**Kick-off: driverless ladle truck**

Our iron foundries still carry ladles with manned trucks and cranes, and we want people away from the metal. We need a driverless forklift with a clamp that takes a ladle from its stand, carries it to the moulds and tips it. We will build 20 a year.

**Load and ladle**
- Payload: 1,000 kg, ladle included; the empty lined ladle is 300 kg. The load's centre may lie 250 mm off the tipping axis.
- Ladle, existing: 1,065 mm high, rim 632 mm, lip 455 mm ahead of its centre. Its 580 mm waist is centred 490 mm above the foot. There it has a block on each side, 160 mm wide and 94 mm high, with faces 654 mm apart.
- Stands, existing: 200 mm high, 700 mm wide. Docking may be 50 mm off to either side.

**Work**
- Lift the foot to 1,900 mm; full travel within 25 s.
- Tip by at least 100 degrees, with the iron falling clear of the truck.
- Drive forward, sideways and round on the spot, at 0.7 m/s or more.
- Eight hours between charges at a mean 1.3 kW, on our 48 V docks.

**Limits**
- Travelling with the ladle: 3.0 m long, 2.0 m wide, and under a 2.6 m door. Raised: under roof steel at 3.8 m.
- No more than 3,200 kg without the ladle, because of the pit covers.
- Floors are uneven: the spot under one wheel may lie 25 mm off the plane of the other three, and all wheels must keep driving.

**Safety and surroundings**
- Sand, radiant heat and splashes of iron.
- A burst hose or lost power must neither drop, release nor tip the ladle. A tipped ladle must come upright without power.
- ISO 3691-4 for driverless trucks, including people who lie on the floor.

Layout, drives, processes and suppliers are open.

## Design

## What the ladle decides

I design for a laden truck of 3,850 kg. The load cases are the ladle at full height, the grip at full pressure, and one wheel on a bump.

| Choice | Taken | Rejected, and why |
|---|---|---|
| Load position | Between two legs, 150 mm behind the front wheels' centre | Counterbalanced: half a wheel (180) and the rim (316) put the ladle about 500 ahead of the axle. That adds 650 mm, so 3.33 m against 3.0, plus ballast |
| Tipping | Forward, about a cross axis | Rotating carriage: it tips sideways, so at 90 degrees the iron leaves over the rim 575 mm to the side, above a leg that runs from 430 to 850 |
| Mast | Two stages | One stage: the carriage tops out at 3,120 mm, so a fixed mast fails the 2.6 m door |
| Any-way travel | Four mecanum wheels | Steered wheels: eight motors, and only 50 mm between a 360 wheel and the leg's top plate for steering gear |

The last row follows from the stand. With the ladle's foot at 200, the open arms pass over the legs at 476 mm, so I top the legs at 420.

## Driving sideways from a narrow leg

A leg is 402 mm wide inside. Wheel, plate, reducer and motor in line need over 800 mm, so the wheel axes lie along the legs. Plain rolling then carries the truck sideways, and the rollers do the forward travel.

- **Need:** 3% rolling drag is 1.1 kN, and 0.3 m/s² on 3,850 kg is 1.2 kN; together 2.3 kN.
- **Have:** 4.8 N m × 64 × 0.9 = 276 N m a wheel, or 6.1 kN for four at 180 mm radius. The reducer allows 450 N m at peak.
- **Brakes:** 5 N m × 64 = 320 N m a wheel, or 0.19 g.

Each wheel has two rows of eight rollers, staggered by 22.5 degrees, so that one row stands on the middle of a roller while the other hands over. I estimate 10.4 kN on the heaviest wheel. If one roller takes it all, each bearing carries 5.2 kN against a static rating of 9.6.

Four rigid wheels would leave one unloaded on a bad floor, and a mecanum truck then loses its course. The rear pair therefore sits on a beam that rocks 2 degrees each way on a 60 mm pin. The front stays stiff under the ladle. One rocker bush stands 22.5 mm from the wheels' mid-plane and takes slightly more than the whole axle load.

## Lifting

The carriage moves twice as far as the inner mast, over two leaf chains. With about 16 kN on the chains and 3 kN of inner mast, the cylinders hold 2 × 16 + 3 = 35 kN. Two 40 mm pistons at 180 bar give 45 kN. A 32 mm rod stands 1,595 mm out at the top; with pinned ends it buckles at π²EI/L² = 42 kN, against 17.5 held and 22.6 at full pressure. That is a factor of 1.9, and cylinder makers ask for about 3.5. Plungers of 40 mm must replace rod and piston, in wider barrels: 42 × (40 / 32)⁴ = 102 kN. The chains break at 75 kN each, over nine times their load.

## Holding and tipping

Pivoted arms would line up the two tipping shafts at one opening only, so each arm slides on two 80 mm tubes. A 50 mm cylinder pulls it in with 21.6 kN at 160 bar; I expect 14.5 kN at the jaw after guide friction. At a 0.2 coefficient that holds 2 × 14.5 × 0.2 = 5.8 kN, not the 9.8 needed. So the ladle's blocks rest on the jaws' lower ribs, and the grip only keeps them there. The grip bends each tube by 14.5 × 0.885 / 2 = 6.4 kN m, or 190 MPa; I estimate 240 with the ladle's weight, hence quenched and tempered alloy tube.

A crank that swings 60 degrees each way loses half its lever at the ends. A rack under a 24-tooth, module 5 pinion keeps 60 mm throughout. Each cylinder pulls 28.5 kN at 180 bar; less a tenth for friction, the pair gives 3.1 kN m. The load asks for 9.81 × 0.25 = 2.45. With one tooth carrying all, the pinion sees 28,500 / (40 × 5 × 0.34) = 420 MPa.

Check valves hold the grip, burst and holding valves the lift, counterbalance valves the tilt. An accumulator is to turn the ladle upright when current fails.

## Twenty trucks a year: plate, saw and lathe

| Pieces | Material | Process | What it asks of the shape |
|---|---|---|---|
| Frame, mast plates, carriage, arms | S355 | Laser, MAG welding | Flat plates; pin plates held on mandrels while welded |
| Cabinet, covers, arm strips | S235, 3 to 8 mm | Laser, folding | Brow in two halves for the press brake |
| Mast uprights | S355 channel | Sawn | One section for both stages |
| Wheel discs | S355, 10 mm in the model, to be thicker | Laser, eight lugs folded | Relief beside each fold; lugs reamed afterwards |
| Roller cores and tyres, 1,280 a year | S355, polyurethane rubber | Turned; pressed and cured on | Grooves that key the tyre |
| Pins, shafts, pinions, racks | 42CrMo4 | Turned, or teeth cut | Rocker pin, sheave shaft and teeth are induction-hardened |
| Bushes | Phosphor bronze | Turned from cast tube | Plain rings, some flanged |
| Gear cases | Aluminium 6061-T6 | Milled from block | Pocket open to the arm |
| Clamp's heat shield | Stainless 304 | Laser | Flat |

Bought: motors, reducers, bearings, cylinders, valves, power pack, chains, battery, scanners, safety edges and controls.

## Lines that must follow the mast

The cables of motors, lamps and two scanners run inside the legs. Two hoses and three cables pass a cleat and a five-groove pulley on the inner mast to the carriage's valve block. The tilt pipes lie on the arms' outer side, behind the arm plate as seen from the ladle.

## Putting it together and reaching it again

1. Weld and paint the frame with its cabinet.
2. Shim, bolt and dowel the outer mast between the legs; stand the cylinders; lower in the inner mast with its carriage.
3. Fit lamps, rocker, front drives and wheels.
4. Bolt on the clamp frame, then slide in the arms.
5. Fit panel, power pack and battery from the rear opening; close covers; fit bumpers.

The battery slides out to the rear. The front motors come out through the belly openings. Grease nipples serve the rocker, sheaves, guides and tilt shafts.

## Does it meet the brief?

| Target | Verdict |
|---|---|
| Payload 1,000 kg | Lift, grip and tilt forces suffice, but the lift rods and the wheels' lugs are too weak; arms, mast and welds to be tested under a proof load |
| Load 250 mm off axis | Met: 3.1 against 2.45 kN m |
| Stand 700 wide, 50 off centre | Room met: 845 between the bumper screws leaves 72 a side; open jaws clear the blocks by 103. Centring to be tested, as the first jaw to touch pushes the ladle |
| Foot to 1,900 | Met: 170 to 2,200 |
| Travel in 25 s | 20 s at a steady 100 mm/s; to be tested with the slow-down over the cylinders' last 90 mm |
| Tip 100 degrees, iron clear | Angle met: the cylinders allow 120, and the controller is to stop them at 100. There the spout's pouring edge is 35 mm ahead of the safety edge, but I guessed the spout's depth; to be measured on the ladle |
| 0.7 m/s | Met: 270 degrees/s gives 0.85 forward and sideways. On the spot that is 0.85 / (1.065 + 0.64) = 0.5 rad/s, and the corners, 1.56 m out, do 0.78 |
| 8 h at 1.3 kW | Met with a new battery: 10.4 of 11.8 kWh. Missed once it has lost 12% of its capacity; to last until 80%, it must hold 10.4 / 0.8 = 13 kWh, about 12 kg more |
| 3.0 × 2.0 m | Met: 2.68 × 1.81 |
| 2.6 m door, 3.8 m roof | Met: 2.32 and 3.40 |
| 3,200 kg | Budget 2,500; the pieces add up to about 2,850. To be weighed |
| Floor 25 mm out | Met: about 32 before the rubber buffers touch |
| Burst hose, lost power | Valves hold; to be tested |
| Upright without power | Missed at the worst load: the accumulator falls to 96 bar, or lower as its gas cools, which gives 2.0 kN m at most, under the worst 2.45. It must be larger, to end above 96 × 2.45 / 2.0 = 118 bar with cooled gas; size to be worked out, righting to be tested |
| Sand, heat and splash | To be tested, sand above all on wipers, seals and the open chains and mast rollers |
| ISO 3691-4 | To be assessed. People who lie on the floor: not shown. The standard's lying test body is 200 mm thick, and the scan planes ahead, to the left and behind lie at 190, so on a floor 25 mm out they can pass over it. They must come lower; height to be worked out |

**Weak spots**
- Beyond about 104 degrees the pouring edge swings back between the legs. The controller must stop the tilt at 100.
- At 120 degrees the lip is 680 below the axis, which can come down to 660 above the floor. The controller must block tipping below stand height, and lowering a tipped ladle past it; from there, 100 degrees leave 690 − 548 = 142 under the lip.
- The scanner under the right leg clears the floor by only 30 mm, and a 25 mm bump leaves 5. It must sit higher or behind a skid, with its beam still free under the leg; both to be worked out before release.
- The safety edge protects only at creep speed, 0.1 m/s; above that the scanners must stop the truck.
- The roller pins' nuts must stay tight, as each lug braces the other. I estimate 240 MPa at a lug's root. That returns at every turn, and cut plate endures about 125, so the lugs must be thicker, though harder to fold. Each wheel then grows longer, so the front drives and the tail must move back to make room; thickness to be worked out and run on a rig.
- Tyres and front safety edges are rubber, and splashes can reach them. Steel covers must screen the front wheels, flush with nose and flank so as not to blind the front scanner, and heatproof sleeves the edges, which must still trip through them.

## Not yet fit to carry iron

The model below has none of the changes I call for above. All of them hold up its release.

design.py (build123d, millimetres) builds the pieces and their assembly, and ends with product, the parts list, where each made piece names the folder of its shop programs. Part 1 of 6:

FILE: design.py
"""Driverless mecanum straddle truck with a two-stage mast and a tipping ladle clamp."""

from functools import cache
from math import acos, atan, cos, degrees, hypot, pi, radians, sin, sqrt, tan

from build123d import *


# X points forward from the cabinet's back, Y to the left, Z up. Sizes across the truck count from its middle.
SIDES = RIGHT, LEFT = -1, 1
UP, DOWN, FORE, AFT = (0, 0, 1), (0, 0, -1), (1, 0, 0), (-1, 0, 0)
CUT = Mode.SUBTRACT
PITCH = {3: 0.5, 4: 0.7, 5: 0.8, 6: 1, 8: 1.25, 10: 1.5, 12: 1.75, 16: 2, 20: 2.5}
CLEAR = {3: 3.4, 4: 4.5, 5: 5.5, 6: 6.6, 8: 9, 10: 11, 12: 13.5, 16: 17.5, 20: 22}
LEAD_IN = 1
S355, S235, ALLOY, BRONZE = "structural steel S355", "mild steel S235", "alloy steel 42CrMo4", "phosphor bronze"

# Frame
LENGTH, HALF_WIDTH, HALF_GAP = 2500, 850, 430
LEG_LOW, LEG_TOP = 85, 420
SIDE_T, DECK_T, WALL_T, FLOOR_T, SKIN_T, COVER_T, PLATE_T, HEAVY_T = 8, 10, 10, 8, 4, 3, 20, 25
SIDE_IN, WALL_OUT, DECK_LOW = HALF_WIDTH - SIDE_T, HALF_GAP + WALL_T, LEG_TOP - DECK_T
ARCH_X, ARCH_TOP, SKIRT_X, SKIRT_Z, TAIL_Z = 365, 285, 150, 335, 365
HANGER_X, CROSS_X, DECK_END, SILL_END, HANGER_TIE_Y, HANGER_TIE_H, GUSSET_Y = 190, 520, 790, 1170, 150, 130, 45
WALL_START, SILL_TOP, APRON_X = CROSS_X + PLATE_T, LEG_LOW + PLATE_T, DECK_END - 20
BELLY_X, BELLY_L, BELLY_W = (850, 1770), 620, 390
BELLY_HOLES = [(x, y) for x in (-280, 0, 280) for y in (-181, 181)]
BELLY_NOTCH = (90, 180)
HOIST_X, HOIST_Z = (445, 1825), 360
CHEVRON_X, CHEVRON_Z, CHEVRONS, CHEVRON_PITCH, CHEVRON_BAR, CHEVRON_H = 1274, 250, 5, 95, 48, 132
LAMP_L, LAMP_W, LAMP_RAIL, BOARD_T, LENS_T, TAPE_T = 540, 190, 15, 1.6, 3, 1
LAMP_RAIL_Y, LAMP_SCREW_X, LAMP_PLUG = 86, (-260, -87, 87, 260), (-255, 62)
LAMP_HOLES, LENS_SIZE = [(x, s * LAMP_RAIL_Y) for x in LAMP_SCREW_X for s in SIDES], (CHEVRONS * CHEVRON_PITCH + 24, CHEVRON_H + 20)
STAND_L, STAND_FOOT, STAND_SHIFT, STAND_HOLES = 320, 60, 36, [(x, 40) for x in (-130, 130)]
STAND_Y = SIDE_IN - 2 * LAMP_RAIL - BOARD_T
BUMPER_H, BUMPER_Z, BUMPER_R, BUMPER_SPLIT, EDGE_DEPTH = 20, 100, 30, 5, 40  # scanners, brackets, handles and hoist rings lie 20 or more inside the edge
BUMPER_T, BUMPER_X, BUMPER_Y, EAR_W, EAR_REACH, TAIL_T, BRACKET_T = 12, (430, 980, 1520, 2070), 35, 24, 30, 6, 6
BUMPER_REAR, BUMPER_SIDE = -TAIL_T - SKIN_T - BUMPER_T / 2, HALF_WIDTH + SKIN_T + BUMPER_T / 2
BUMPER_FRONT = LENGTH - BUMPER_REAR
TIP_EAR_X = BUMPER_FRONT + (BUMPER_T - BUMPER_H) / 2 - EAR_REACH

# Cabinet
CAB_L, CAB_TOP, SLOPE_X, SLOPE, BEVEL, REAR_CORNER, FRONT_CORNER, SKIN_R = 675, 1170, 255, 40, 40, 100, 55, 4
BROW_X, BROW_LOW, BROW_EDGE, BROW_Y = 785, 1025, 1135, 786
OPENING_Y, OPENING_Z, DOOR_W, DOOR_Z = 680, (445, 900), 703, (418, 927)
DOOR_HOLES = [(y, z) for y in (40, 355, 670) for z in (431, 914)]
DOOR_STUDS, STUD_DROP, HANDLE_AT, HANDLE_OUT, HANDLE_HOLES = [(y, 914) for y in (190, 520)], 12, (300, 800), 32, [(-60, 0), (60, 0)]
HATCH_AT, HATCH_SIZE, HATCH_LAP = (465, 390), (320, 600), 20
HATCH_HOLES = [(s * (HATCH_SIZE[0] + HATCH_LAP) / 2, v) for s in SIDES for v in (-280, 0, 280)]
FAN_AT, FAN_SIZE, FAN_T, FAN_HOLES = (480, 760), 120, 38, [(-52.5, -52.5), (52.5, 52.5)]
BUTTON_HOLE = 22.5  # IEC 60947-5-1 mounting hole
INSERT_D = 56
CLINCH_HOLE = 8.7  # shank of a self-clinching nut M6
STOP_AT, START_AT, BUZZER_AT, SIGNALS_AT = (317, 1065), (402, 1065), (578, 1065), [(448, 1079), (448, 1051)]
KEY_PANEL_AT, KEY_PANEL_T, NAMEPLATE_AT = (420, 1065), 2, (477, 730)
CONSOLE_DOWN, CONSOLE_Y, MODE_Y, TOW_Y, SCREEN_CUT = 165, 300, 185, 400, (192, 138)
SCREEN_HOLES, ISOLATOR_HOLES = [(u, v) for u in (-106, 106) for v in (-60, 60)], [(-40, 0), (40, 0)]
LASER_X, LASER_HOLES, ANTENNA_X = 465, [(x, y) for x in (-42, 42) for y in (-42, 42)], 375
SCANNER_OUT, SCANNER_HOLES, SCANNER_REAR_Z, SCANNER_DROP = 70, [(-20, 0), (20, 0)], 440, 45
SCANNER_R, SCANNER_BACK, SCANNER_PLANE, SCANNER_PLUG = 35, 36, 55, 20  # its beam and its plug count from its base
SCANNER_FRONT, FRONT_BRACKET_D, FRONT_BRACKET_H = (LENGTH + 5, HALF_WIDTH), 2 * SCANNER_R, 40  # under the front left corner, in the planes of nose and flank
SCANNER_TAIL, SCANNER_BELLY = (-7, 150, 190), (1310, -560, 70)  # where the beams start that sweep behind the tail and out under the right leg
SADDLE_L, SADDLE_W, SADDLE_IN, SADDLE_HOLES = 160, 80, 90, [(-66, 0), (66, 0)]

# Inside the cabinet
BATTERY_X, BATTERY_SIZE, BATTERY_POST_X, BATTERY_POSTS = 285, (430, 600, 330), 120, (-200, -100, 200)
BEARER_W, BEARER_H, BEARER_Y, BATTERY_SCREW_X = 60, 30, 320, (-170, 170)
BATTERY_HOLES, BATTERY_Z = [(x, s * BEARER_Y) for x in BATTERY_SCREW_X for s in SIDES], LEG_TOP + BEARER_H
PACK_AT, PACK_HOLES, PACK_TOP = (330, -560), [(x, y) for x in (-70, 70) for y in (-100, 100)], 200
TANK_L, TANK_W, TANK_Z, TANK_R, SUCTION_Z = 260, 170, (15, 195), 20, 45
VALVE_H, VALVE_COILS, LOAD_PORT, LOAD_SWITCH_H = 60, (-45, 0, 45), (15, -25), 60
HAND_PUMP_AT, HAND_PUMP_SIZE, HAND_PUMP_HOLES = (120, -398), (70, 60, 130), [(-48, 0), (48, 0)]
PANEL_RAIL, PANEL_RAIL_Y, PANEL_Y, PANEL_Z, PANEL_SCREW_Z = 16, (-420, 0, 420), 660, (680, 1020), (695, 880)
PANEL_T = 4
PANEL_X = CAB_L - SKIN_T - PANEL_RAIL - PANEL_T
PANEL_HOLES = [(y, z) for y in PANEL_RAIL_Y for z in PANEL_SCREW_Z]
DEVICES = {  # width, height, depth, places on the panel
    "Servo drive": (100, 170, 60, [(-600, 900), (600, 900), (-490, 900), (490, 900)]),
    "Pump controller": (100, 170, 60, [(-355, 900)]),
    "Contactor": (60, 80, 60, [(-240, 930), (-160, 930)]),
    "Main fuse": (60, 80, 60, [(-80, 930)]),
    "Bus block": (220, 60, 60, [(-160, 790)]),
    "Converter": (100, 160, 60, [(75, 800)]),
    "Safety controller": (120, 70, 60, [(95, 955)]),
    "Vehicle controller": (200, 110, 60, [(305, 930)]),
    "Valve relay": (45, 70, 60, [(-20, 955)]),
    "Clamp relay": (45, 70, 60, [(180, 955)]),
    "Speed monitor": (100, 60, 60, [(600, 735)]),
    "Standby battery": (100, 60, 60, [(-600, 735)]),
    "Brake relay": (100, 60, 60, [(-490, 735)]),
    "Charge contactor": (60, 70, 60, [(-375, 740)]),
    "Charge fuse": (60, 70, 60, [(-305, 740)]),
    "Radio": (100, 60, 60, [(490, 735)]),
}
DEVICE_EAR, DEVICE_FOOT = 8, 3
VALVE_BOARD_AT, VALVE_BOARD_SIZE, VALVE_BOARD_POST = (290, 770), (160, 100), 12
VALVE_BOARD_HOLES = [(u, v) for u in (-75, 75) for v in (-45, 45)]
VALVE_OUTPUTS = ["left chevrons", "buzzers", "upper lamps", "lower lamps", "right chevrons", "coil 3", "coil 2", "coil 1"]
VALVE_PLUGS = {"supply": (58, 38), "CAN": (10, 38), "enable": (71, -27), **{name: (17 * k - 59.5, -38) for k, name in enumerate(VALVE_OUTPUTS)}}
CHARGE_Z, CHARGE_HOLES = 290, [(-40, 0), (40, 0)]
LEG_WAY, LIFT_WAY, CHARGE_WAY, SENSOR_WAY, NOSE_WAY = (605, 760), (620, -370), (110, 385), (830, 380), (800, 385)
HOSE_WAY_Z, LIFT_PORT_Z, SCANNER_WAY, HOSE_WAY_D, CABLE_WAY_D, DECK_WAY_D, WALL_WAY_D = 1085, 200, 35, 58, 24, 80, 30
RISER_AT = (755, -420)  # where the carriage's coil supply leaves the brow

# Wheels: two rows of rollers on an axis that lies along the leg
WHEEL_R, TRACK_Y, AXLE_FACE, WHEEL_OUT = 180, 640, 385, 200
ROLLERS, ROLLER_CIRCLE, ROLLER_HALF, TYRE_END_R, TYRE_ROUND = 8, 140, 73, 31.5, 4
CORE_R, CORE_BORE, CORE_KEYS, CORE_KEY_W, CORE_KEY_R = 24.5, 35, (-45, -15, 15, 45), 4, 22
DISC_T, DISC_IN, DISC_BEND, TAB_R, TAB_IN = 10, 75, 10, 20, 77
LUG_NECK, LUG_ROOT_R = (126, 166), 10  # the lug's inner and outer edge at its fold, and the radius at its root
RELIEF_W, RELIEF_DEPTH = 23, 11  # beside the fold
ROW_HALF = DISC_IN + DISC_T
SLEEVE_D, SLEEVE_T, HUB_SPIGOT, SPIGOT_L, HUB_CIRCLE = 190, 5, 100, 18, 140
STAGGER = 180 / ROLLERS  # one row stands on the middle of a roller while the other hands over
ROLLER_PIN, RACE_D, RACE_W, RACE_PRESS = 20, 42, 16, 0.02  # double-row ball bearing 3004-2RS, its seat bored N6
RACE_IN, RACE_FLOAT = ROLLER_HALF - RACE_W, 0.3  # the second bearing's seat is bored this much deeper
PIN_FIT, PIN_PITCH, PIN_AF, PIN_HEAD, PIN_NUT = 0.02, 1.5, 30, 6, 10
STAY_D, STAY_BORE, STAY_END_D, STAY_END_L = 32, 20.25, 26, 2  # the tube between the inner rings
# Wheel drive, along its axis from the face of its plate
PILOT_D, PILOT_L, HOUSING_CIRCLE, HOUSING_FLANGE, HOUSING_D, HOUSING_END = 130, 10, 185, 15, 120, 172
BEARING_D, BEARING_BORE, BEARING_W, BEARING_CORNER, BEARING_Z = 95, 60, 23, 1.5, (25, 137)  # 32012
CUP_SEAT, CONE_SEAT, THREAD_END = BEARING_D - 0.04, BEARING_BORE + 0.03, 30  # P7 and n6
SEAL_BORE, SEAL_W, LOCKNUT_W, SHAFT_START, SHAFT_FLANGE = 75, 10, 11, 5, 174
OUTPUT_D, OUTPUT_END, KEY_W, KEYWAY_TOP = 35, 58, 10, 20.8  # DIN 6885 key 10 x 8
REDUCER_L, MOTOR_L, MOTOR_SIZE, MOTOR_PILOT, MOTOR_CIRCLE, MOTOR_SHAFT, MOTOR_FLANGE, RATIO = 190, 250, 130, 110, 145, 22, 14, 64
MOTOR_Z, MOTOR_PLUGS, PLUG_TOP = -HEAVY_T - REDUCER_L, (-170, -225), 88
HUB_SCREW = (18.5, 9, MOTOR_Z + 22)
# Rocker
BEAM_W, BEAM_H, BEAM_T, BEAM_HALF, ROCKER_SLEEVE, ROCK, ROCKER_STOP_Y, ROCKER_STOP_H = 100, 160, 8, 500, 90, 2, 470, 25
BEAM_X, SLEEVE_X, SLEEVE_BORE = AXLE_FACE + HEAVY_T + BEAM_W / 2, (HANGER_X + CROSS_X) / 2, 65
ROCKER_EAR = DECK_LOW - ROCKER_STOP_H - 12  # the rubber touches at 1.4 degrees, and is squeezed by 5 when the beam meets its steel stop
HARD_STOP_Y, HARD_STOP_L = 410, 100
BUSH_BORE, BUSH_D, BUSH_L, BUSH_FLANGE, BUSH_PRESS = 60, 70, 25, 4.5, 0.08
GROOVE_W, GROOVE_DEPTH = 4, 1.5  # for grease
KEEPER_T, KEEPER_W, KEEPER_DEPTH, KEEPER_PLAY, KEEPER_HOLES = 8, 30, 7, 0.5, (-35, 35)  # DIN 15058 axle holder
CLAMPING_HOLES = [(u, v) for v in (-40, 60) for u in (-60, 60)]  # they hold a plate while it is bored
PIN_PLAY = 0.15  # of which pressing a bush in takes 0.06
PIN_END, ROCKER_PIN_L = 10, CROSS_X - HANGER_X + 2 * PLATE_T + 2
PIN_START, NIPPLE_THREAD, GREASE_WAY, GREASE_OUTLET = -KEEPER_T - PIN_END, 12, 9, 4

# Mast
MAST_X, RAIL_W, RAIL_H, RAIL_T, OUTER_Y, INNER_Y = 1015, 180, 60, 15, 380, 315
RAIL_REAR, RAIL_FRONT = MAST_X - RAIL_W / 2, MAST_X + RAIL_W / 2
OUTER_TOP, INNER_LOW, INNER_TOP, LIFT_DOWN, LIFT_UP = 2095, 550, 2665, 435, 580
FOOT_TOP, FOOT_HALF, FOOT_STEP, SHIM_T = 790, 150, 118, 5
FOOT_BOLTS, FOOT_DOWEL = [(MAST_X + s * FOOT_STEP, z) for s in SIDES for z in (160, 350)], (MAST_X + FOOT_STEP, 255)
TIE_Z, INNER_TIE_Z, INNER_TIE_T, INNER_TIE_H, INNER_TIE_Y = (505, 1535), (600, 1500, 2330), 30, 100, 305
COLLAR_X, COLLAR_LOW, ANCHOR_Z, ANCHOR_W, ANCHOR_H = 735, 2010, 1690, 50, 60
RAM_X, RAM_Y, RAM_D, RAM_BORE, RAM_ROD, RAM_TOP = 855, 340, 52, 40, 32, 1650
SHEAVE_X, SHEAVE_Z, CHAIN_R, CHAIN_D, CHAIN_Y, SHEAVE_W, SHEAVE_SHAFT = 900, 2535, 105, 18, 92, 50, 40
PULLEY_W, LUG_T, LUG_Y, HOSE_D, HOSE_Y = 100, 15, (51, 118), 10, (-38, -19, 0, 19, 38)
CLEAT_T, CLEAT_W, CLEAT_SCREWS, TAKE_UP = 12, 30, (-56, 56), 40
SHEAVE_BORE, SHEAVE_GROOVE, PULLEY_GROOVE, RIM_H, SHEAVE_SHAFT_L = 50, 32, 13, 12, 2 * (LUG_Y[1] + LUG_T) + 3
REAR_STRAND, FRONT_STRAND = SHEAVE_X - CHAIN_R, SHEAVE_X + CHAIN_R
MAST_ROLLER_D, MAST_ROLLER_Z, ROLLER_SCREW_CIRCLE, ROLLER_PILOT = 149, (630, 1420), 60, 25
GUIDE_W, GUIDE_H, GUIDE_T, GUIDE_X, GUIDE_Y, GUIDE_LOW, GUIDE_TOP, SPACER_D = 60, 40, 2, 838, -440, 490, 1580, 16
SLANT_TOP, SLANT_Y, SLANT, SLANT_L, SLANT_HOLES = (710, 975), -530, 9, 490, (35, 455)
GUARD_Z, GUARD_Y, GUARD_FRONT, GUARD_SCREWS = (1148, 1570), 440, 1218, [(968, 1200), (968, 1520)]
SWITCHES, SWITCH_HOLES, TOP_SWITCH = [((952, 1735), 90), ((975, 1120), 0)], (-28, 28), (1070, 1960)
RAIL_PLUG, EYE_Y = (968, 1830), 275  # the plug shuts the hole through which the channel is sprayed with grease
TARGETS = [(x, z - travel) for ((x, z), _), travel in zip(SWITCHES, (LIFT_UP, -LIFT_DOWN))]  # on the inner mast, each under its switch at one end of the lift
ENCODER_AT, ENCODER_SIZE, ENCODER_HOLES, WIRE_AT, WIRE_TAB_Y = (1010, 528), (150, 105, 60), [(-55, -35), (55, 35)], (945, -425), (-205, -235)

# Carriage
CARRIAGE_Y, CARRIAGE_Z, CARRIAGE_ROLLER_Z = 250, (1230, 1960), (1310, 1890)
CARRIAGE_STOP_Z = CARRIAGE_ROLLER_Z[0] - LIFT_DOWN - MAST_ROLLER_D / 2 - 22  # an M16 head, 10 under the lowest roller
BAR_X, BAR_T, BAR_H, BAR_Y, BAR_Z = 1125, 40, 100, 300, (1402, 1810)
BRIDGE_Z, BRIDGE_W, BRIDGE_T, BLOCK_H, BLOCK_HOLES = 1370, 100, 30, 260, [(0, -35), (0, 35)]
ACCUMULATOR_Y, ACCUMULATOR_D, ACCUMULATOR_H, ACCUMULATOR_HOLES = 172, 95, 430, [(-30, 0), (30, 0)]
REST_Z, REST_Y, REST_L, REST_D, REST_BAR, POST_T, POST_TOP, POST_HOLES = 2190, 160, 1000, 30, 40, 12, 2235, (-25, 25)
REST_X = BAR_X + BAR_T / 2

# Clamp
CLAMP_Z, CLAMP_HALF, CLAMP_Y, CLAMP_FRONT, GUIDE_BAR_X = 1610, 305, 230, 1345, 1280
BACK_X = BAR_X + BAR_T
CHEEK_X = BACK_X + PLATE_T
BAR_STEPS, RAM_STEP, CLAMP_SHUT, CLAMP_OPEN = (238, -133), 40, 65, 185
GUIDE_BAR_D, GUIDE_BAR_BORE, GUIDE_PLAY, GUIDE_BUSH_D, GUIDE_FLANGE, GUIDE_FLANGE_D, WIPER_D, WIPER_W = 80, 60, 0.3, 90, 12, 102, 90, 7
CLAMP_SCREWS = [(y, z) for y in (-150, -50, 50, 150) for z in BAR_Z]
CLAMP_RAM_D, CLAMP_RAM_FLANGE, CLAMP_RAM_HOLES = 60, 20, [(u, v) for u in (-37, 37) for v in (-22, 22)]
SHIELD_T, SHIELD_STEPS, END_T, DIMPLE_D, DIMPLE_DEPTH = 2, (-185, 185), 12, 12.5, 4
BOX_AT, BOX_W, BOX_HOLES, CHEEK_WAY = (1204, 1600), 36, [(0, -85), (0, 85)], 1212
ROOT_X, ROOT_T, ROOT_Y, LUG_R, BAR_LUG_Y, ROD_LUG_Z = 1330, 40, (320, 480), 56, (330, 455), (-112, 48)
ROOT_Z = [CLAMP_Z + s * (BAR_STEPS[0] + LUG_R) for s in SIDES]
ARM_X, ARM_END, ARM_Y, ARM_LOW, ARM_TOP, ARM_HIGH, ARM_KNEE, ARM_SLOPE = ROOT_X + ROOT_T, 2335, 368, 1345, 1648, 1868, 1520, 56
ARM_OUT, STRIP_T, STRIP_R, RIB_T, RIB_W = ARM_Y + HEAVY_T, 8, (12, 100), 12, 70
SHORT_RIB_Z, LONG_RIB_Z, SHORT_RIB_L, LONG_RIB_L = (1450, 1634, 1722, 1810), (1351, 1545), 160, 625
ARM_HOLE_D, ARM_HOLES, RATING_AT, RATING_SIZE = 14, [(1880, 1572), (1980, 1572), (1910, 1500)], (1442, 1838), (125, 32)
TILT_X, TILT_Z, TILT = 2165, 1530, 120
MODULE, TEETH, FACE, GEAR_Y, HEX_AF, RACK_ENDS, RACK_BACK, RACK_ROD = 5, 24, 40, ARM_OUT + 30, 50, (-30, 157), 40, 22
WEAR_T, WEAR_W, WEAR_END, WEAR_SCREWS, SCRAPER_T, SCRAPER_HOLES = 6, 50, 150, (-120, 0, 120), 6, [(-15, 42), (15, 42)]
PITCH_R = MODULE * TEETH / 2
CASE_X, CASE_Z, CASE_T, CASE_POCKET, NIPPLE_Z = (-160, 170), (-122, 108), 87, 56, 83
TILT_SEAL_W, TILT_FEED = 4, HEAVY_T / 2  # a bush is fed this far behind its flange
TILT_BUSH_L, TILT_WAY_L = HEAVY_T - TILT_SEAL_W, -CASE_Z[0] - sqrt(BUSH_D ** 2 - GREASE_WAY ** 2) / 2
CASE_SCREWS, CASE_DOWELS = [(x, z) for x in (-130, 140) for z in (-20, 80)], [(-130, 30), (140, 30)]
CASE_SLOT = (11, 10.05)  # the rear dowel locates the case, and the front one clocks it in this slot
TILT_RAM_X, TILT_RAM_SCREW, TILT_RAM_H = (1755, 1970), 36, 60
TILT_RAM_Z = TILT_Z - PITCH_R - RACK_ROD
TILT_VALVE_X, PIPE_STEPS, PIPE_CLAMP_Z = 1685, (-10, 10), (1470, 1860)
JAW_Y, JAW_HALF, JAW_GAP, JAW_R = ARM_Y - 30, 170, 100, 290
LADLE_BLOCK, BLOCK_LEAD, JAW_STOP_X, JAW_STOP_L = 80, (15, 20), 83, 55
LADLE_LOW, LADLE_H, LADLE_FOOT_R, LADLE_RIM_R, LADLE_LIP = 1040, 1065, 262, 312, 455
LADLE_STAND = 200  # the height at which it is taken up and set down


# Features that the pieces share


def outline(*points, mode=Mode.ADD):
    Polygon(*points, align=None, mode=mode)


def rect(u0, u1, v0, v1, r=0, mode=Mode.ADD):
    with Locations(((u0 + u1) / 2, (v0 + v1) / 2)):
        RectangleRounded(u1 - u0, v1 - v0, r, mode=mode) if r else Rectangle(u1 - u0, v1 - v0, mode=mode)


def holes(d, points):
    with Locations(*points):
        Circle(d / 2, mode=CUT)


def about(centre, points):
    return [(centre[0] + u, centre[1] + v) for u, v in points]


def circle_of(d, count, start=0):
    return [(d / 2 * cos(radians(start + 360 * k / count)), d / 2 * sin(radians(start + 360 * k / count))) for k in range(count)]


def on(point, way, x=None):
    """A place whose Z points that way."""
    return Plane(point, x_dir=x, z_dir=way).location


def block(x0, x1, y0, y1, z0, z1, mode=Mode.ADD):
    with Locations(((x0 + x1) / 2, (y0 + y1) / 2, (z0 + z1) / 2)):
        Box(x1 - x0, y1 - y0, z1 - z0, mode=mode)


def peg(d, start, way, length, mode=Mode.ADD):
    with Locations(on(start, way)):
        Cylinder(d / 2, length, align=(Align.CENTER, Align.CENTER, Align.MIN), mode=mode)


def bore(d, start, way, depth):
    peg(d, start, way, depth, CUT)


def blind_thread(d, start, way, depth):
    """A tapped hole whose core is drilled two pitches deeper."""
    bore(d, start, way, depth)
    bore(d - PITCH[d], start, way, depth + 2 * PITCH[d])


def countersunk(d, start, way, depth):
    """A through hole for an ISO 10642 head."""
    bore(CLEAR[d], start, way, depth)
    with Locations(on(start, way)):
        Cone(1.12 * d, d / 2, 0.62 * d, align=(Align.CENTER, Align.CENTER, Align.MIN), mode=CUT)


def lead_in(d, start, way):
    """The chamfer at the mouth of a bore."""
    with Locations(on(start, way)):
        Cone(d / 2 + LEAD_IN, d / 2 - LEAD_IN, 2 * LEAD_IN, align=(Align.CENTER, Align.CENTER, Align.MIN), mode=CUT)


def turned(*points, mode=Mode.ADD):
    """Revolves (radius, z) points about Z."""
    with BuildSketch(Plane.XZ) as section:
        outline(*points)
    revolve(section.sketch, Axis.Z, mode=mode)


def ring(bore_d, d, z0, z1, edge=0):
    """A turned ring or disc, its outer edges broken by edge."""
    r = d / 2
    rim = [(r - edge, z0), (r, z0 + edge), (r, z1 - edge), (r - edge, z1)] if edge else [(r, z0), (r, z1)]
    turned((bore_d / 2, z0), *rim, (bore_d / 2, z1))


def hexagon(af, z0, z1, mode=Mode.ADD):
    with BuildSketch(Plane.XY.offset(z0)) as section:
        RegularPolygon(af / 2, 6, major_radius=False)
    extrude(section.sketch, z1 - z0, mode=mode)


def bent_section(points, t, radii):
    """The section of a folded strip: points run along one face, the metal lies to their right, radii are inside."""
    line = [Vector(*p) for p in points]
    right = [Vector((b - a).Y, -(b - a).X).normalized() for a, b in zip(line, line[1:])]
    steps = [right[0], *((m + n) / (1 + m.dot(n)) for m, n in zip(right, right[1:])), right[-1]]
    back = [p + step * t for p, step in zip(line, steps)]
    with BuildSketch() as section:
        outline(*line, *back[::-1])
        for k, r in enumerate(radii, 1):
            turns_right = (line[k + 1] - line[k]).dot(right[k - 1]) > 0
            fillet(section.vertices().sort_by_distance(line[k])[0], r + t * turns_right)
            fillet(section.vertices().sort_by_distance(back[k])[0], r + t * (not turns_right))
    return section.sketch


def xz(y):
    """For a plate drawn in X and Z: it grows from y toward -Y."""
    return Pos(0, y, 0) * Plane.XZ.location


def yz(x, y=0):
    """For a plate drawn in Y and Z: it grows from x toward +X."""
    return Pos(x, y, 0) * Plane.YZ.location


def both_xz(inner, t):
    return [xz(-inner), xz(inner + t)]


def across(side):
    return (0, side, 0)


# Standard parts


def make_cap_screw(d, length):  # ISO 4762
    head, key = {3: (5.5, 2.5), 4: (7, 3), 5: (8.5, 4), 6: (10, 5), 8: (13, 6), 10: (16, 8), 12: (18, 10), 16: (24, 14), 20: (30, 17)}[d]
    with BuildPart() as screw:
        turned((0, -length), (d / 2, -length), (d / 2, 0), (head / 2, 0), (head / 2, d), (0, d))
        hexagon(key, 0.45 * d, d, CUT)
    return screw.part


def make_button_screw(d, length):  # ISO 7380
    head, key = {4: (7.6, 2.5), 5: (9.5, 3), 6: (10.5, 4), 8: (14, 5)}[d]
    with BuildPart() as screw:
        turned((0, -length), (d / 2, -length), (d / 2, 0), (head / 2, 0), (head / 2, 0.15 * d), (0.35 * head, 0.42 * d), (0.6 * key, 0.55 * d), (0, 0.55 * d))
        hexagon(key, 0.2 * d, d, CUT)
    return screw.part


def make_sunk_screw(d, length):  # ISO 10642
    with BuildPart() as screw:
        turned((0, -length), (d / 2, -length), (d / 2, -0.62 * d), (1.12 * d, 0), (0, 0))
        hexagon({10: 6, 12: 8}[d], -0.4 * d, 0, CUT)
    return screw.part


def make_set_screw(d, length):  # ISO 4026
    with BuildPart() as screw:
        ring(0, d, -length, 0)
        hexagon(d / 2, -0.65 * d, 0, CUT)
    return screw.part


def make_nut(d, af, height):
    with BuildPart() as nut:
        hexagon(af, 0, height)
        bore(d, (0, 0, 0), UP, height)
    return nut.part


def make_clinch_nut():  # M6
    with BuildPart() as nut:
        turned((3, -0.9), (CLINCH_HOLE / 2, -0.9), (CLINCH_HOLE / 2, 0), (5.5, 0), (5.5, 4), (3, 4))
    return nut.part


def make_door_stud():  # DIN 923 M5 x 4
    with BuildPart() as stud:
        turned((0, -7), (2.5, -7), (2.5, 0), (3.5, 0), (3.5, 4), (5.5, 4), (5.5, 6.7), (0, 6.7))
        block(-6, 6, -0.6, 0.6, 5.4, 7, CUT)
    return stud.part


def make_pull_dowel():  # ISO 8735 16 x 50
    with BuildPart() as dowel:
        ring(0, 16, 0, 50, 1.6)
        bore(8, (0, 0, 50), DOWN, 16)
    return dowel.part


def make_eye_bolt():  # DIN 580 M16
    with BuildPart() as eye:
        turned((0, -27), (8, -27), (8, 0), (17.5, 0), (17.5, 6), (12, 12), (0, 12))
        with Locations(on((0, 0, 32), across(LEFT), UP)):
            Torus(24.5, 7)
    return eye.part


def make_handle():
    (left, _), (right, _) = HANDLE_HOLES
    with BuildPart() as handle:
        with BuildLine() as path:
            FilletPolyline((left, 0, 0), (left, 0, HANDLE_OUT), (right, 0, HANDLE_OUT), (right, 0, 0), radius=15)
        with BuildSketch(), Locations((left, 0)):
            Circle(6)
        sweep(path=path.line)
        for u, v in HANDLE_HOLES:
            bore(5, (u, v, 0), UP, 12)
    return handle.part


def make_clamp_half(lines, screws, length):
    """Half of a split clamp for hoses or pipes that run along its Y, as DIN 3015."""
    with BuildPart() as half:
        with BuildSketch():
            RectangleRounded(length, CLEAT_W, 2)
            holes(CLEAR[6], [(u, 0) for u in screws])
        extrude(amount=CLEAT_T)
        for u in lines:
            bore(HOSE_D, (u, -CLEAT_W, CLEAT_T), across(LEFT), 2 * CLEAT_W)
    return half.part


def make_dowel(d, length):  # ISO 2338
    with BuildPart() as dowel:
        ring(0, d, 0, length, d / 10)
    return dowel.part


def make_ring(bore_d, d, width, edge=0):
    """A bought ring: a bearing's race, a seal, a buffer, a stand-off."""
    with BuildPart() as part:
        ring(bore_d, d, 0, width, edge)
    return part.part


# Cabinet skin: its panels lie on the facets of one body and meet corner to corner

SLOPE_WAY = Vector(-sin(radians(SLOPE)), 0, cos(radians(SLOPE)))
CONSOLE = Plane(Vector(SLOPE_X, 0, CAB_TOP) - Vector(cos(radians(SLOPE)), 0, sin(radians(SLOPE))) * CONSOLE_DOWN, x_dir=(0, -1, 0), z_dir=SLOPE_WAY)
CORNER = Plane((REAR_CORNER / 2, REAR_CORNER / 2 - HALF_WIDTH, SCANNER_REAR_Z), x_dir=(1, -1, 0), z_dir=(-1, -1, 0))
FACETS = {  # a point of the outer face and the way out
    "top": [((0, 0, CAB_TOP), UP)],
    "slope": [((SLOPE_X, 0, CAB_TOP), SLOPE_WAY)],
    "rear": [((0, 0, 0), AFT)],
    "front": [((CAB_L, 0, 0), FORE)],
    "side": [((0, s * HALF_WIDTH, 0), across(s)) for s in SIDES],
    "top edge": [((SLOPE_X, s * (HALF_WIDTH - BEVEL), CAB_TOP), (0, s, 1)) for s in SIDES],
    "slope edge": [((SLOPE_X, s * (HALF_WIDTH - BEVEL), CAB_TOP), SLOPE_WAY + Vector(0, s, 0)) for s in SIDES],
    "rear edge": [((REAR_CORNER, s * HALF_WIDTH, 0), (-1, s, 0)) for s in SIDES],
    "front edge": [((CAB_L - FRONT_CORNER, s * HALF_WIDTH, 0), (1, s, 0)) for s in SIDES],
}


def inner_planes(*names):
    return [Plane(point, z_dir=way).offset(-SKIN_T) for name in names for point, way in FACETS[name]]


@cache
def cabinet_room(folded=None):
    """The room inside the skin, with the two folds of one panel rounded."""
    first = (folded, folded + " edge") if folded else ()
    floor = Plane((0, 0, LEG_TOP), z_dir=DOWN) if folded == "front" else Plane((0, 0, TAIL_Z), z_dir=(SKIRT_Z - TAIL_Z, 0, -REAR_CORNER))
    with BuildPart() as room:
        block(-400, 1200, -1200, 1200, 0, 1600)
        if folded:
            for plane in inner_planes(*first):
                split(bisect_by=plane, keep=Keep.BOTTOM)
            lies_on = lambda edge: sum(abs(p.to_local_coords(edge.center()).Z) < 0.01 for p in inner_planes(*first))
            fillet([edge for edge in room.edges() if lies_on(edge) == 2], SKIN_R)
        for plane in [*inner_planes(*(name for name in FACETS if name not in first)), floor]:
            split(bisect_by=plane, keep=Keep.BOTTOM)
        for y in [s * (HALF_WIDTH - BEVEL - 2) for s in SIDES] if folded == "top" else ():  # corner reliefs
            block(0, SLOPE_X + 4, y - 4, y + 4, 0, CAB_TOP, CUT)
    return room.part


def skin_panel(name):
    """One facet with the flanges on both its sides."""
    ways = [plane.z_dir for plane in inner_planes(name, name + " edge")]
    faces = [f for f in cabinet_room(name).faces() if f.geom_type == GeomType.CYLINDER or any(f.normal_at().dot(w) > 0.999 for w in ways)]
    return Solid.thicken(Shell(faces), SKIN_T)


def make_hood():
    with BuildPart() as hood:
        add(skin_panel("top"))
        for x, y in about((LASER_X, 0), LASER_HOLES):
            bore(4, (x, y, CAB_TOP), DOWN, SKIN_T)
        bore(20, (LASER_X, 0, CAB_TOP), DOWN, SKIN_T)  # cable way
        bore(12, (ANTENNA_X, 0, CAB_TOP), DOWN, SKIN_T)
        with BuildSketch(Plane.XY.offset(CAB_TOP)):  # hatches over the panel
            with Locations(*[(HATCH_AT[0], s * HATCH_AT[1]) for s in SIDES]):
                RectangleRounded(*HATCH_SIZE, 20)
                with Locations(*HATCH_HOLES):
                    Circle(2.5)
        extrude(amount=-SKIN_T, mode=CUT)
    return hood.part


def make_hatch():
    with BuildPart() as hatch:
        with BuildSketch():
            RectangleRounded(HATCH_SIZE[0] + 2 * HATCH_LAP, HATCH_SIZE[1] + 2 * HATCH_LAP, 8)
            holes(CLEAR[5] + 1, HATCH_HOLES)
        extrude(amount=COVER_T)
    return hatch.part


def make_console():
    with BuildPart() as console:
        add(skin_panel("slope"))
        with BuildSketch(CONSOLE):  # screen, stop button, mode and tow switches, pendant socket and isolator
            RectangleRounded(*SCREEN_CUT, 3)
            for d, points in ((4, SCREEN_HOLES), (BUTTON_HOLE, [(CONSOLE_Y, 0), (MODE_Y, 0), (-MODE_Y, 0), (TOW_Y, 0)]), (61, [(-CONSOLE_Y, 0)]), (4, about((-CONSOLE_Y, 0), ISOLATOR_HOLES))):
                with Locations(*points):
                    Circle(d / 2)
        extrude(amount=-SKIN_T, mode=CUT)
    return console.part


def make_rear_wall():
    with BuildPart() as wall:
        add(skin_panel("rear"))
        with BuildSketch(Plane.YZ):  # service opening
            rect(-OPENING_Y, OPENING_Y, *OPENING_Z, 20)
            with Locations(*[(s * y, z) for s in SIDES for y, z in DOOR_HOLES]):
                Circle(CLINCH_HOLE / 2)
            with Locations(*[(s * y, z) for s in SIDES for y, z in DOOR_STUDS]):
                Circle(2.5)
        extrude(amount=SKIN_T, mode=CUT)
        for d, (u, v) in [*((CLINCH_HOLE, p) for p in SCANNER_HOLES), (CABLE_WAY_D, (0, SCANNER_WAY))]:
            bore(d, CORNER.from_local_coords((u, v, 0)), -CORNER.z_dir, SKIN_T)
    return wall.part


def make_front_wall():
    with BuildPart() as wall:
        add(skin_panel("front"))
        bore(HOSE_WAY_D, (CAB_L, SLANT_Y, HOSE_WAY_Z), AFT, SKIN_T)  # hose way
    return wall.part


BROW = [(CAB_L, CAB_TOP - SKIN_T), (BROW_X, BROW_EDGE), (BROW_X, BROW_LOW), (CAB_L, BROW_LOW)]
BROW_FALL = Vector(BROW_X - CAB_L - 1.2, 0, BROW_EDGE - BROW[0][1])
RISER = Plane(Vector(BROW_X, RISER_AT[1], BROW_EDGE) - BROW_FALL * ((BROW_X - RISER_AT[0]) / BROW_FALL.X), z_dir=BROW_FALL.cross(Vector(0, 1, 0)))


def make_brow(side):
    """Half of the duct over the front wall; in halves for the press brake."""
    with BuildPart() as brow:
        extrude(bent_section([(CAB_L + 1.2, BROW[0][1]), *BROW[1:]], SKIN_T, (SKIN_R, SKIN_R)), BROW_Y)
        if side == RIGHT:  # hose and cable ways
            bore(HOSE_WAY_D, (SLANT_TOP[0], BROW_LOW, -SLANT_Y), (0, 1, 0), SKIN_T)
            bore(CABLE_WAY_D, Plane.XZ.to_local_coords(RISER.origin), (-RISER.z_dir.X, -RISER.z_dir.Z, 0), SKIN_T)
    return brow.part


def make_brow_left():
    return make_brow(LEFT)


def make_brow_right():
    return make_brow(RIGHT)


def make_brow_cheek():
    with BuildPart() as cheek:
        with BuildSketch() as sketch:
            outline(*BROW)
            fillet(sketch.vertices().group_by(Axis.X)[-1], SKIN_R + SKIN_T)
        extrude(amount=SKIN_T)
    return cheek.part


def make_door():
    """It hangs by two keyholes when its screws are out."""
    with BuildPart() as door:
        with BuildSketch():
            rect(2, 2 + DOOR_W, *DOOR_Z, 8)
            holes(CLEAR[6] + 1, DOOR_HOLES)
            holes(CLEAR[5], about(HANDLE_AT, HANDLE_HOLES))
            holes(CLEAR[4], about(FAN_AT, FAN_HOLES))
            holes(12, about((0, -STUD_DROP), DOOR_STUDS))
            with Locations(*about((0, -STUD_DROP / 2), DOOR_STUDS)):
                SlotCenterToCenter(STUD_DROP, 7.5, rotation=90, mode=CUT)
            with Locations(FAN_AT), GridLocations(0, 13, 1, 7):
                SlotOverall(90, 7, mode=CUT)
        extrude(amount=COVER_T)
    return door.part


# Frame

CHEVRON_CENTRES = [(k - (CHEVRONS - 1) / 2) * CHEVRON_PITCH for k in range(CHEVRONS)]


def make_side_plate():
    facet = cabinet_room().faces().sort_by(Axis.Y)[0]
    shoulder, crown, brow = sorted((v.X, v.Z) for v in facet.vertices() if v.Z > LEG_TOP)
    with BuildPart() as plate:
        with BuildSketch():
            outline((shoulder[0], SKIRT_Z), (SKIRT_X, ARCH_TOP), (ARCH_X, ARCH_TOP), (ARCH_X, LEG_LOW), (LENGTH - ARCH_X, LEG_LOW), (LENGTH - ARCH_X, ARCH_TOP),
                    (LENGTH, ARCH_TOP), (LENGTH, LEG_TOP), (brow[0], LEG_TOP), brow, crown, shoulder)
            with BuildSketch(mode=Mode.PRIVATE) as chevron:
                b, h = CHEVRON_BAR, CHEVRON_H / 2
                outline((-b, h), (0, h), (b, 0), (0, -h), (-b, -h), (0, 0))
                fillet(chevron.vertices(), 6)
            with Locations(*[(CHEVRON_X + x, CHEVRON_Z) for x in CHEVRON_CENTRES]):
                add(chevron.sketch, mode=CUT)
            holes(CLEAR[16], [(x, HOIST_Z) for x in HOIST_X])
            holes(INSERT_D + 0.4, [STOP_AT, START_AT, BUZZER_AT])
            holes(12, SIGNALS_AT)
            holes(6, [(x, BUMPER_Z + EAR_REACH) for x in BUMPER_X])
        extrude(amount=SIDE_T)
    return plate.part


def make_button_insert():
    """Welded in flush with the side plate's outer face, as 22 mm devices clamp 6 mm at most."""
    with BuildPart() as insert:
        with BuildSketch():
            Circle(INSERT_D / 2)
            holes(BUTTON_HOLE, [(0, 0)])
        extrude(amount=COVER_T)
    return insert.part


def make_leg_top(side):
    corner = HALF_WIDTH - REAR_CORNER - 3
    with BuildPart() as top:
        with BuildSketch():
            outline(*[(x, side * y) for x, y in ((SKIN_T, HALF_GAP), (LENGTH - SKIN_T, HALF_GAP), (LENGTH - SKIN_T, SIDE_IN), (SKIN_T + SIDE_IN - corner, SIDE_IN), (SKIN_T, corner))])
            holes(DECK_WAY_D, [(LEG_WAY[0], side * LEG_WAY[1])])  # cable way
            if side == RIGHT:
                holes(8, about(PACK_AT, PACK_HOLES))
        extrude(amount=DECK_T)
    return top.part


def make_leg_top_left():
    return make_leg_top(LEFT)


def make_leg_top_right():
    return make_leg_top(RIGHT)


def make_deck():
    with BuildPart() as deck:
        with BuildSketch():
            rect(SKIN_T, DECK_END, -HALF_GAP, HALF_GAP)
            holes(DECK_WAY_D, [LIFT_WAY])
            holes(WALL_WAY_D, [CHARGE_WAY])
            holes(8, about(HAND_PUMP_AT, HAND_PUMP_HOLES))
        extrude(amount=DECK_T)
    return deck.part


def make_battery_bearer():
    """The battery slides out on two of these, over the edge of the service opening."""
    with BuildPart() as bearer:
        with BuildSketch():
            Rectangle(BATTERY_SIZE[0], BEARER_W)
            holes(10, [(x, 0) for x in BATTERY_SCREW_X])
        extrude(amount=BEARER_H)
    return bearer.part


def make_leg_wall():
    with BuildPart() as wall:
        with BuildSketch():
            rect(WALL_START, LENGTH - SKIN_T, LEG_LOW, DECK_LOW)
            holes(CLEAR[20] + 2, FOOT_BOLTS)  # room for the bolts' tips
            holes(6, [(TIP_EAR_X, BUMPER_Z)])
            holes(WALL_WAY_D, [SENSOR_WAY])
        extrude(amount=WALL_T)
    return wall.part


def make_leg_floor(side):
    """Y points to the side plate."""
    half = (SIDE_IN - WALL_OUT) / 2
    with BuildPart() as floor:
        with BuildSketch():
            rect(WALL_START, LENGTH - AXLE_FACE - HEAVY_T, -half, half)
            rect(WALL_START - 40, BELLY_X[0] + BELLY_L / 2 - 25, 40 - half, half - 40, 20, CUT)
            rect(BELLY_X[1] - BELLY_L / 2 + 25, BELLY_X[1] + BELLY_L / 2 - 25, 40 - half, half - 40, 20, CUT)
            holes(6, [p for x in BELLY_X for p in about((x, 0), BELLY_HOLES)])
            holes(CLEAR[6] + 1.5, [(CHEVRON_X + STAND_SHIFT + u, STAND_Y - SIDE_IN + half - v) for u, v in STAND_HOLES])
            if side == RIGHT:
                saddle = (SCANNER_BELLY[0], -SCANNER_BELLY[1] - WALL_OUT - half)
                with Locations(saddle):
                    RectangleRounded(SADDLE_IN + 4 * COVER_T + 2, SADDLE_W + 4, 4, mode=CUT)
                holes(6, about(saddle, SADDLE_HOLES))
        extrude(amount=FLOOR_T)
    return floor.part


def make_leg_floor_left():
    return make_leg_floor(LEFT)


def make_leg_floor_right():
    return make_leg_floor(RIGHT)


def make_belly_cover():
    with BuildPart() as cover:
        with BuildSketch():
            RectangleRounded(BELLY_L, BELLY_W, 8)
            holes(CLEAR[6] + 1, BELLY_HOLES)
        extrude(amount=COVER_T)
    return cover.part


def make_rear_belly_cover():
    """Notched under the reducer, which swings with the rocker."""
    depth, width = BELLY_NOTCH
    with BuildPart() as cover:
        add(make_belly_cover())
        with BuildSketch(), Locations((-BELLY_L / 2, 0)):
            RectangleRounded(2 * depth, width, 20)
        extrude(amount=COVER_T, mode=CUT)
    return cover.part


def drive_seat():
    """The bore in which housing and reducer pilot, and their screws."""
    holes(PILOT_D, [(0, 0)])
    holes(CLEAR[12], circle_of(HOUSING_CIRCLE, 4, 45))
    holes(12, circle_of(HOUSING_CIRCLE, 4))


def make_bulkhead():
    near, far, low = WALL_OUT - TRACK_Y, SIDE_IN - TRACK_Y, LEG_LOW - WHEEL_R
    with BuildPart() as plate:
        with BuildSketch():
            outline((near, low), (-70, low), (-40, low - 15), (40, low - 15), (70, low), (far, low), (far, DECK_LOW - WHEEL_R), (near, DECK_LOW - WHEEL_R))
            drive_seat()
            with Locations((NOSE_WAY[0] - TRACK_Y, DECK_LOW - WHEEL_R)):
                SlotOverall(75, 25, rotation=90, mode=CUT)
        extrude(amount=HEAVY_T)
        lead_in(PILOT_D, (0, 0, 0), UP)
        lead_in(PILOT_D, (0, 0, HEAVY_T), DOWN)
    return plate.part


def make_nose():
    with BuildPart() as nose:
        with BuildSketch():
            rect(HALF_GAP, SIDE_IN, ARCH_TOP, LEG_TOP)
            holes(2 * WHEEL_R + 16, [(TRACK_Y, WHEEL_R)])  # the wheel goes in under this arch
        extrude(amount=SKIN_T)
    return nose.part


def make_sill():
    with BuildPart() as sill:
        with BuildSketch():
            rect(WALL_START, SILL_END, -HALF_GAP, HALF_GAP)
            rect(WALL_START + 45, DECK_END - 55, -370, 370, 40, CUT)
            rect(RAIL_REAR, RAIL_FRONT - 20, -250, 250, 40, CUT)
            holes(CLEAR[12] + 1, [(RAM_X, s * RAM_Y) for s in SIDES])
        extrude(amount=PLATE_T)
    return sill.part


def make_cross_plate():
    with BuildPart() as plate:
        with BuildSketch():
            rect(-WALL_OUT, WALL_OUT, LEG_LOW, DECK_LOW)
            holes(CLEAR[6], about((0, WHEEL_R), CLAMPING_HOLES))
            holes(BUSH_BORE + 0.2, [(0, WHEEL_R)])
        extrude(amount=PLATE_T)
        lead_in(BUSH_BORE + 0.2, (0, WHEEL_R, 0), UP)
    return plate.part


def make_apron():
    with BuildPart() as plate:
        with BuildSketch():
            rect(-HALF_GAP, HALF_GAP, SILL_TOP, DECK_LOW)
            holes(WALL_WAY_D, [(s * RAM_Y, LIFT_PORT_Z) for s in SIDES])
        extrude(amount=WALL_T)
    return plate.part


def keeper_rise(d):
    return d / 2 - KEEPER_DEPTH + KEEPER_W / 2


def make_rocker_hanger():
    with BuildPart() as plate:
        with BuildSketch():
            outline((-80, 110), (80, 110), (200, DECK_LOW - HANGER_TIE_H), (200, DECK_LOW), (-200, DECK_LOW), (-200, DECK_LOW - HANGER_TIE_H))
            holes(BUSH_BORE + 0.2, [(0, WHEEL_R)])
            holes(CLEAR[6], about((0, WHEEL_R), CLAMPING_HOLES[:2]))
            holes(10, [(u, WHEEL_R + keeper_rise(BUSH_BORE)) for u in KEEPER_HOLES])
        extrude(amount=PLATE_T)
        lead_in(BUSH_BORE + 0.2, (0, WHEEL_R, 0), UP)
    return plate.part


def make_hanger_tie():
    """Two of them carry the rear axle's moment from the hanger to the cross plate, over the beam."""
    with BuildPart() as tie:
        with BuildSketch():
            rect(HANGER_X, CROSS_X, DECK_LOW - HANGER_TIE_H, DECK_LOW)
        extrude(amount=WALL_T)
    return tie.part


def make_rocker_stop():
    """Welded into the corner of deck and cross plate."""
    low = WHEEL_R + BEAM_H / 2 / cos(radians(ROCK)) + HARD_STOP_Y * tan(radians(ROCK))
    with BuildPart() as stop:
        with BuildSketch():
            rect(CROSS_X - HARD_STOP_L, CROSS_X, low, DECK_LOW)
        extrude(amount=PLATE_T)
    return stop.part


def make_gusset():
    """It backs the tail plate, and clears the rear wall."""
    foot, notch = BUMPER_Z + 10, (SKIN_T + 2, TAIL_Z - 5)
    with BuildPart() as gusset:
        with BuildSketch():
            outline((0, foot), (15, foot), (130, DECK_LOW), (notch[0], DECK_LOW), notch, (0, notch[1]))
        extrude(amount=WALL_T)
    return gusset.part


def make_foot_plate(t, bolt_hole, dowel_hole):
    with BuildPart() as plate:
        with BuildSketch():
            rect(MAST_X - FOOT_HALF, MAST_X + FOOT_HALF, SILL_TOP, DECK_LOW - 10)
            holes(bolt_hole, FOOT_BOLTS)
            holes(dowel_hole, [FOOT_DOWEL])
        extrude(amount=t)
    return plate.part


def make_doubler():
    return make_foot_plate(PLATE_T, 20, 16)


def make_mast_shim():
    """The mast drops in with this much room at each side; the shim is then picked, 3 to 7 thick, to fill the gap as measured."""
    return make_foot_plate(SHIM_T, CLEAR[20] + 2, 20)


def make_hoist_pad():
    with BuildPart() as pad:
        with BuildSketch():
            RectangleRounded(90, 70, 8)
            holes(16, [(0, 0)])
        extrude(amount=PLATE_T)
    return pad.part

def make_hoist_ring():
    with BuildPart() as hoist:
        with BuildSketch(Plane.XY.offset(6)):
            with Locations((0, -55)):
                SlotOverall(125, 72, rotation=90)
                SlotOverall(99, 46, rotation=90, mode=CUT)
        extrude(amount=14)
        fillet(hoist.edges().filter_by(Plane.XY), 5)
        turned((0, 0), (28, 0), (28, 24), (24, 30), (0, 30))
        bore(16.5, (0, 0, 0), UP, 30)
        bore(30, (0, 0, 15), UP, 15)
    return hoist.part


def make_lens():
    with BuildPart() as lens:
        with BuildSketch():
            RectangleRounded(*LENS_SIZE, 5)
        extrude(amount=LENS_T)
    return lens.part


def make_lens_tape():
    with BuildPart() as tape:
        with BuildSketch():
            RectangleRounded(*LENS_SIZE, 5)
            Rectangle(LENS_SIZE[0] - 18, LENS_SIZE[1] - 18, mode=CUT)
        extrude(amount=TAPE_T)
    return tape.part


def make_lamp_board():
    with BuildPart() as board:
        with BuildSketch():
            Rectangle(LAMP_L, LAMP_W)
            holes(5.3, LAMP_HOLES)
        extrude(amount=BOARD_T)
    return board.part


def make_rail(size, start, end, d, steps):
    """A tapped square bar along X that is welded to a wall."""
    with BuildPart() as rail:
        with BuildSketch():
            rect(start, end, -size / 2, size / 2)
            holes(d, [(x, 0) for x in steps])
        extrude(amount=size)
    return rail.part


def make_lamp_rail():
    return make_rail(LAMP_RAIL, -LAMP_L / 2, LAMP_L / 2, 5, LAMP_SCREW_X)


def make_lamp_stand():
    """It carries the lamp rails, and is screwed to the leg's floor from below. Its foot points to +Y."""
    top = CHEVRON_Z + LAMP_W / 2 - LEG_LOW - FLOOR_T
    with BuildPart() as stand:
        extrude(Plane.YZ * bent_section([(0, top), (0, 0), (STAND_FOOT, 0)][::-1], SKIN_T, (SKIN_R,)), STAND_L / 2, both=True)
        for u, v in STAND_HOLES:
            bore(6, (u, v, 0), UP, SKIN_T)
    return stand.part


def make_panel_rail():
    return make_rail(PANEL_RAIL, *PANEL_Z, 8, PANEL_SCREW_Z)


def make_bushing(d, wall):
    """It lines a hole of that size and snaps in behind the wall."""
    r = d / 2
    with BuildPart() as bushing:
        turned((r - 2, -wall - 2.5), (r - 0.5, -wall - 2.5), (r + 0.7, -wall), (r, -wall), (r, 0), (r + 2, 0), (r + 2, 1.5), (r - 2, 1.5))
    return bushing.part


BUMPER_PATH = [(BUMPER_REAR, BUMPER_SPLIT), (BUMPER_REAR, BUMPER_SIDE), (BUMPER_FRONT, BUMPER_SIDE), (BUMPER_FRONT, HALF_GAP)]


def along_bumper(near, far, r=0):
    """Sweeps a section that lies from near to far outside the bumper's centre line."""
    with BuildLine(mode=Mode.PRIVATE) as path:
        FilletPolyline(*BUMPER_PATH, radius=BUMPER_R)
    with BuildSketch(Plane((*BUMPER_PATH[0], 0), x_dir=AFT, z_dir=across(LEFT))) as section:
        rect(near, far, -BUMPER_H / 2, BUMPER_H / 2)
        if r:
            fillet(section.vertices().group_by(Axis.X)[-1], r)
    sweep(section.sketch, path.line)


def make_bumper():
    """The flat bar behind the safety edge."""
    with BuildPart() as bumper:
        along_bumper(-BUMPER_T / 2, BUMPER_T / 2)
    return bumper.part


def make_safety_edge():
    with BuildPart() as edge:
        along_bumper(BUMPER_T / 2, BUMPER_T / 2 + EDGE_DEPTH, BUMPER_H / 2 - 1)
    return edge.part


def make_bumper_ear():
    with BuildPart() as ear:
        with BuildSketch():
            rect(-EAR_W / 2, EAR_W / 2, -EAR_REACH - BUMPER_H / 2, EAR_W / 2, 3)
            holes(CLEAR[6] + 1, [(0, 0)])
        extrude(amount=SKIN_T)
    return ear.part


def make_tail_plate():
    with BuildPart() as plate:
        with BuildSketch():
            rect(-75, 75, BUMPER_Z - 10, DECK_LOW, 8)
            rect(-GUSSET_Y + 1, GUSSET_Y - 1, WHEEL_R - 34, WHEEL_R + 52, 6, CUT)  # for the rocker pin and its keeper's screws
            holes(6, [*[(s * BUMPER_Y, BUMPER_Z + EAR_REACH) for s in SIDES], *about((0, CHARGE_Z), CHARGE_HOLES)])
            holes(24, [(0, CHARGE_Z)])
        extrude(amount=TAIL_T)
    return plate.part


def make_rear_bracket():
    """X along the wall, Y up, Z out of the wall."""
    with BuildPart() as bracket:
        section = bent_section([(0, 13), (0, -SCANNER_DROP - BRACKET_T), (-SCANNER_OUT, -SCANNER_DROP - BRACKET_T)], BRACKET_T, (10,))
        extrude(Plane((-SCANNER_R, 0, 0), x_dir=DOWN, z_dir=FORE) * section, 2 * SCANNER_R, dir=FORE)
        peg(2 * SCANNER_R, (0, -SCANNER_DROP, SCANNER_OUT), (0, -1, 0), BRACKET_T)
        for u, v in SCANNER_HOLES:
            bore(CLEAR[6], (u, v, 0), UP, BRACKET_T)
            bore(CLEAR[5], (u, -SCANNER_DROP, SCANNER_OUT), (0, -1, 0), BRACKET_T)
    return bracket.part


def make_front_bracket():
    """The front scanner hangs from it, head down, so that nothing stands in its plane along the nose or the left flank."""
    with BuildPart() as bracket:
        with BuildSketch():
            Circle(FRONT_BRACKET_D / 2)
            holes(CLEAR[5], SCANNER_HOLES)
        extrude(amount=FRONT_BRACKET_H)
    return bracket.part


def make_tail_shelf():
    """The tail scanner hangs from it, head down, with its beam just behind the tail plate."""
    x, y, _ = SCANNER_TAIL
    with BuildPart() as shelf:
        with BuildSketch():
            outline((0, GUSSET_Y + WALL_T), (60, GUSSET_Y + WALL_T), (x + SCANNER_R, y + SCANNER_R), (x, y + SCANNER_R), (x, y - SCANNER_R), (0, y - SCANNER_R - 10))
            with Locations((x, y)):
                Circle(SCANNER_R)
            holes(CLEAR[5], [(x + v, y + u) for u, v in SCANNER_HOLES])
        extrude(amount=BRACKET_T)
    return shelf.part
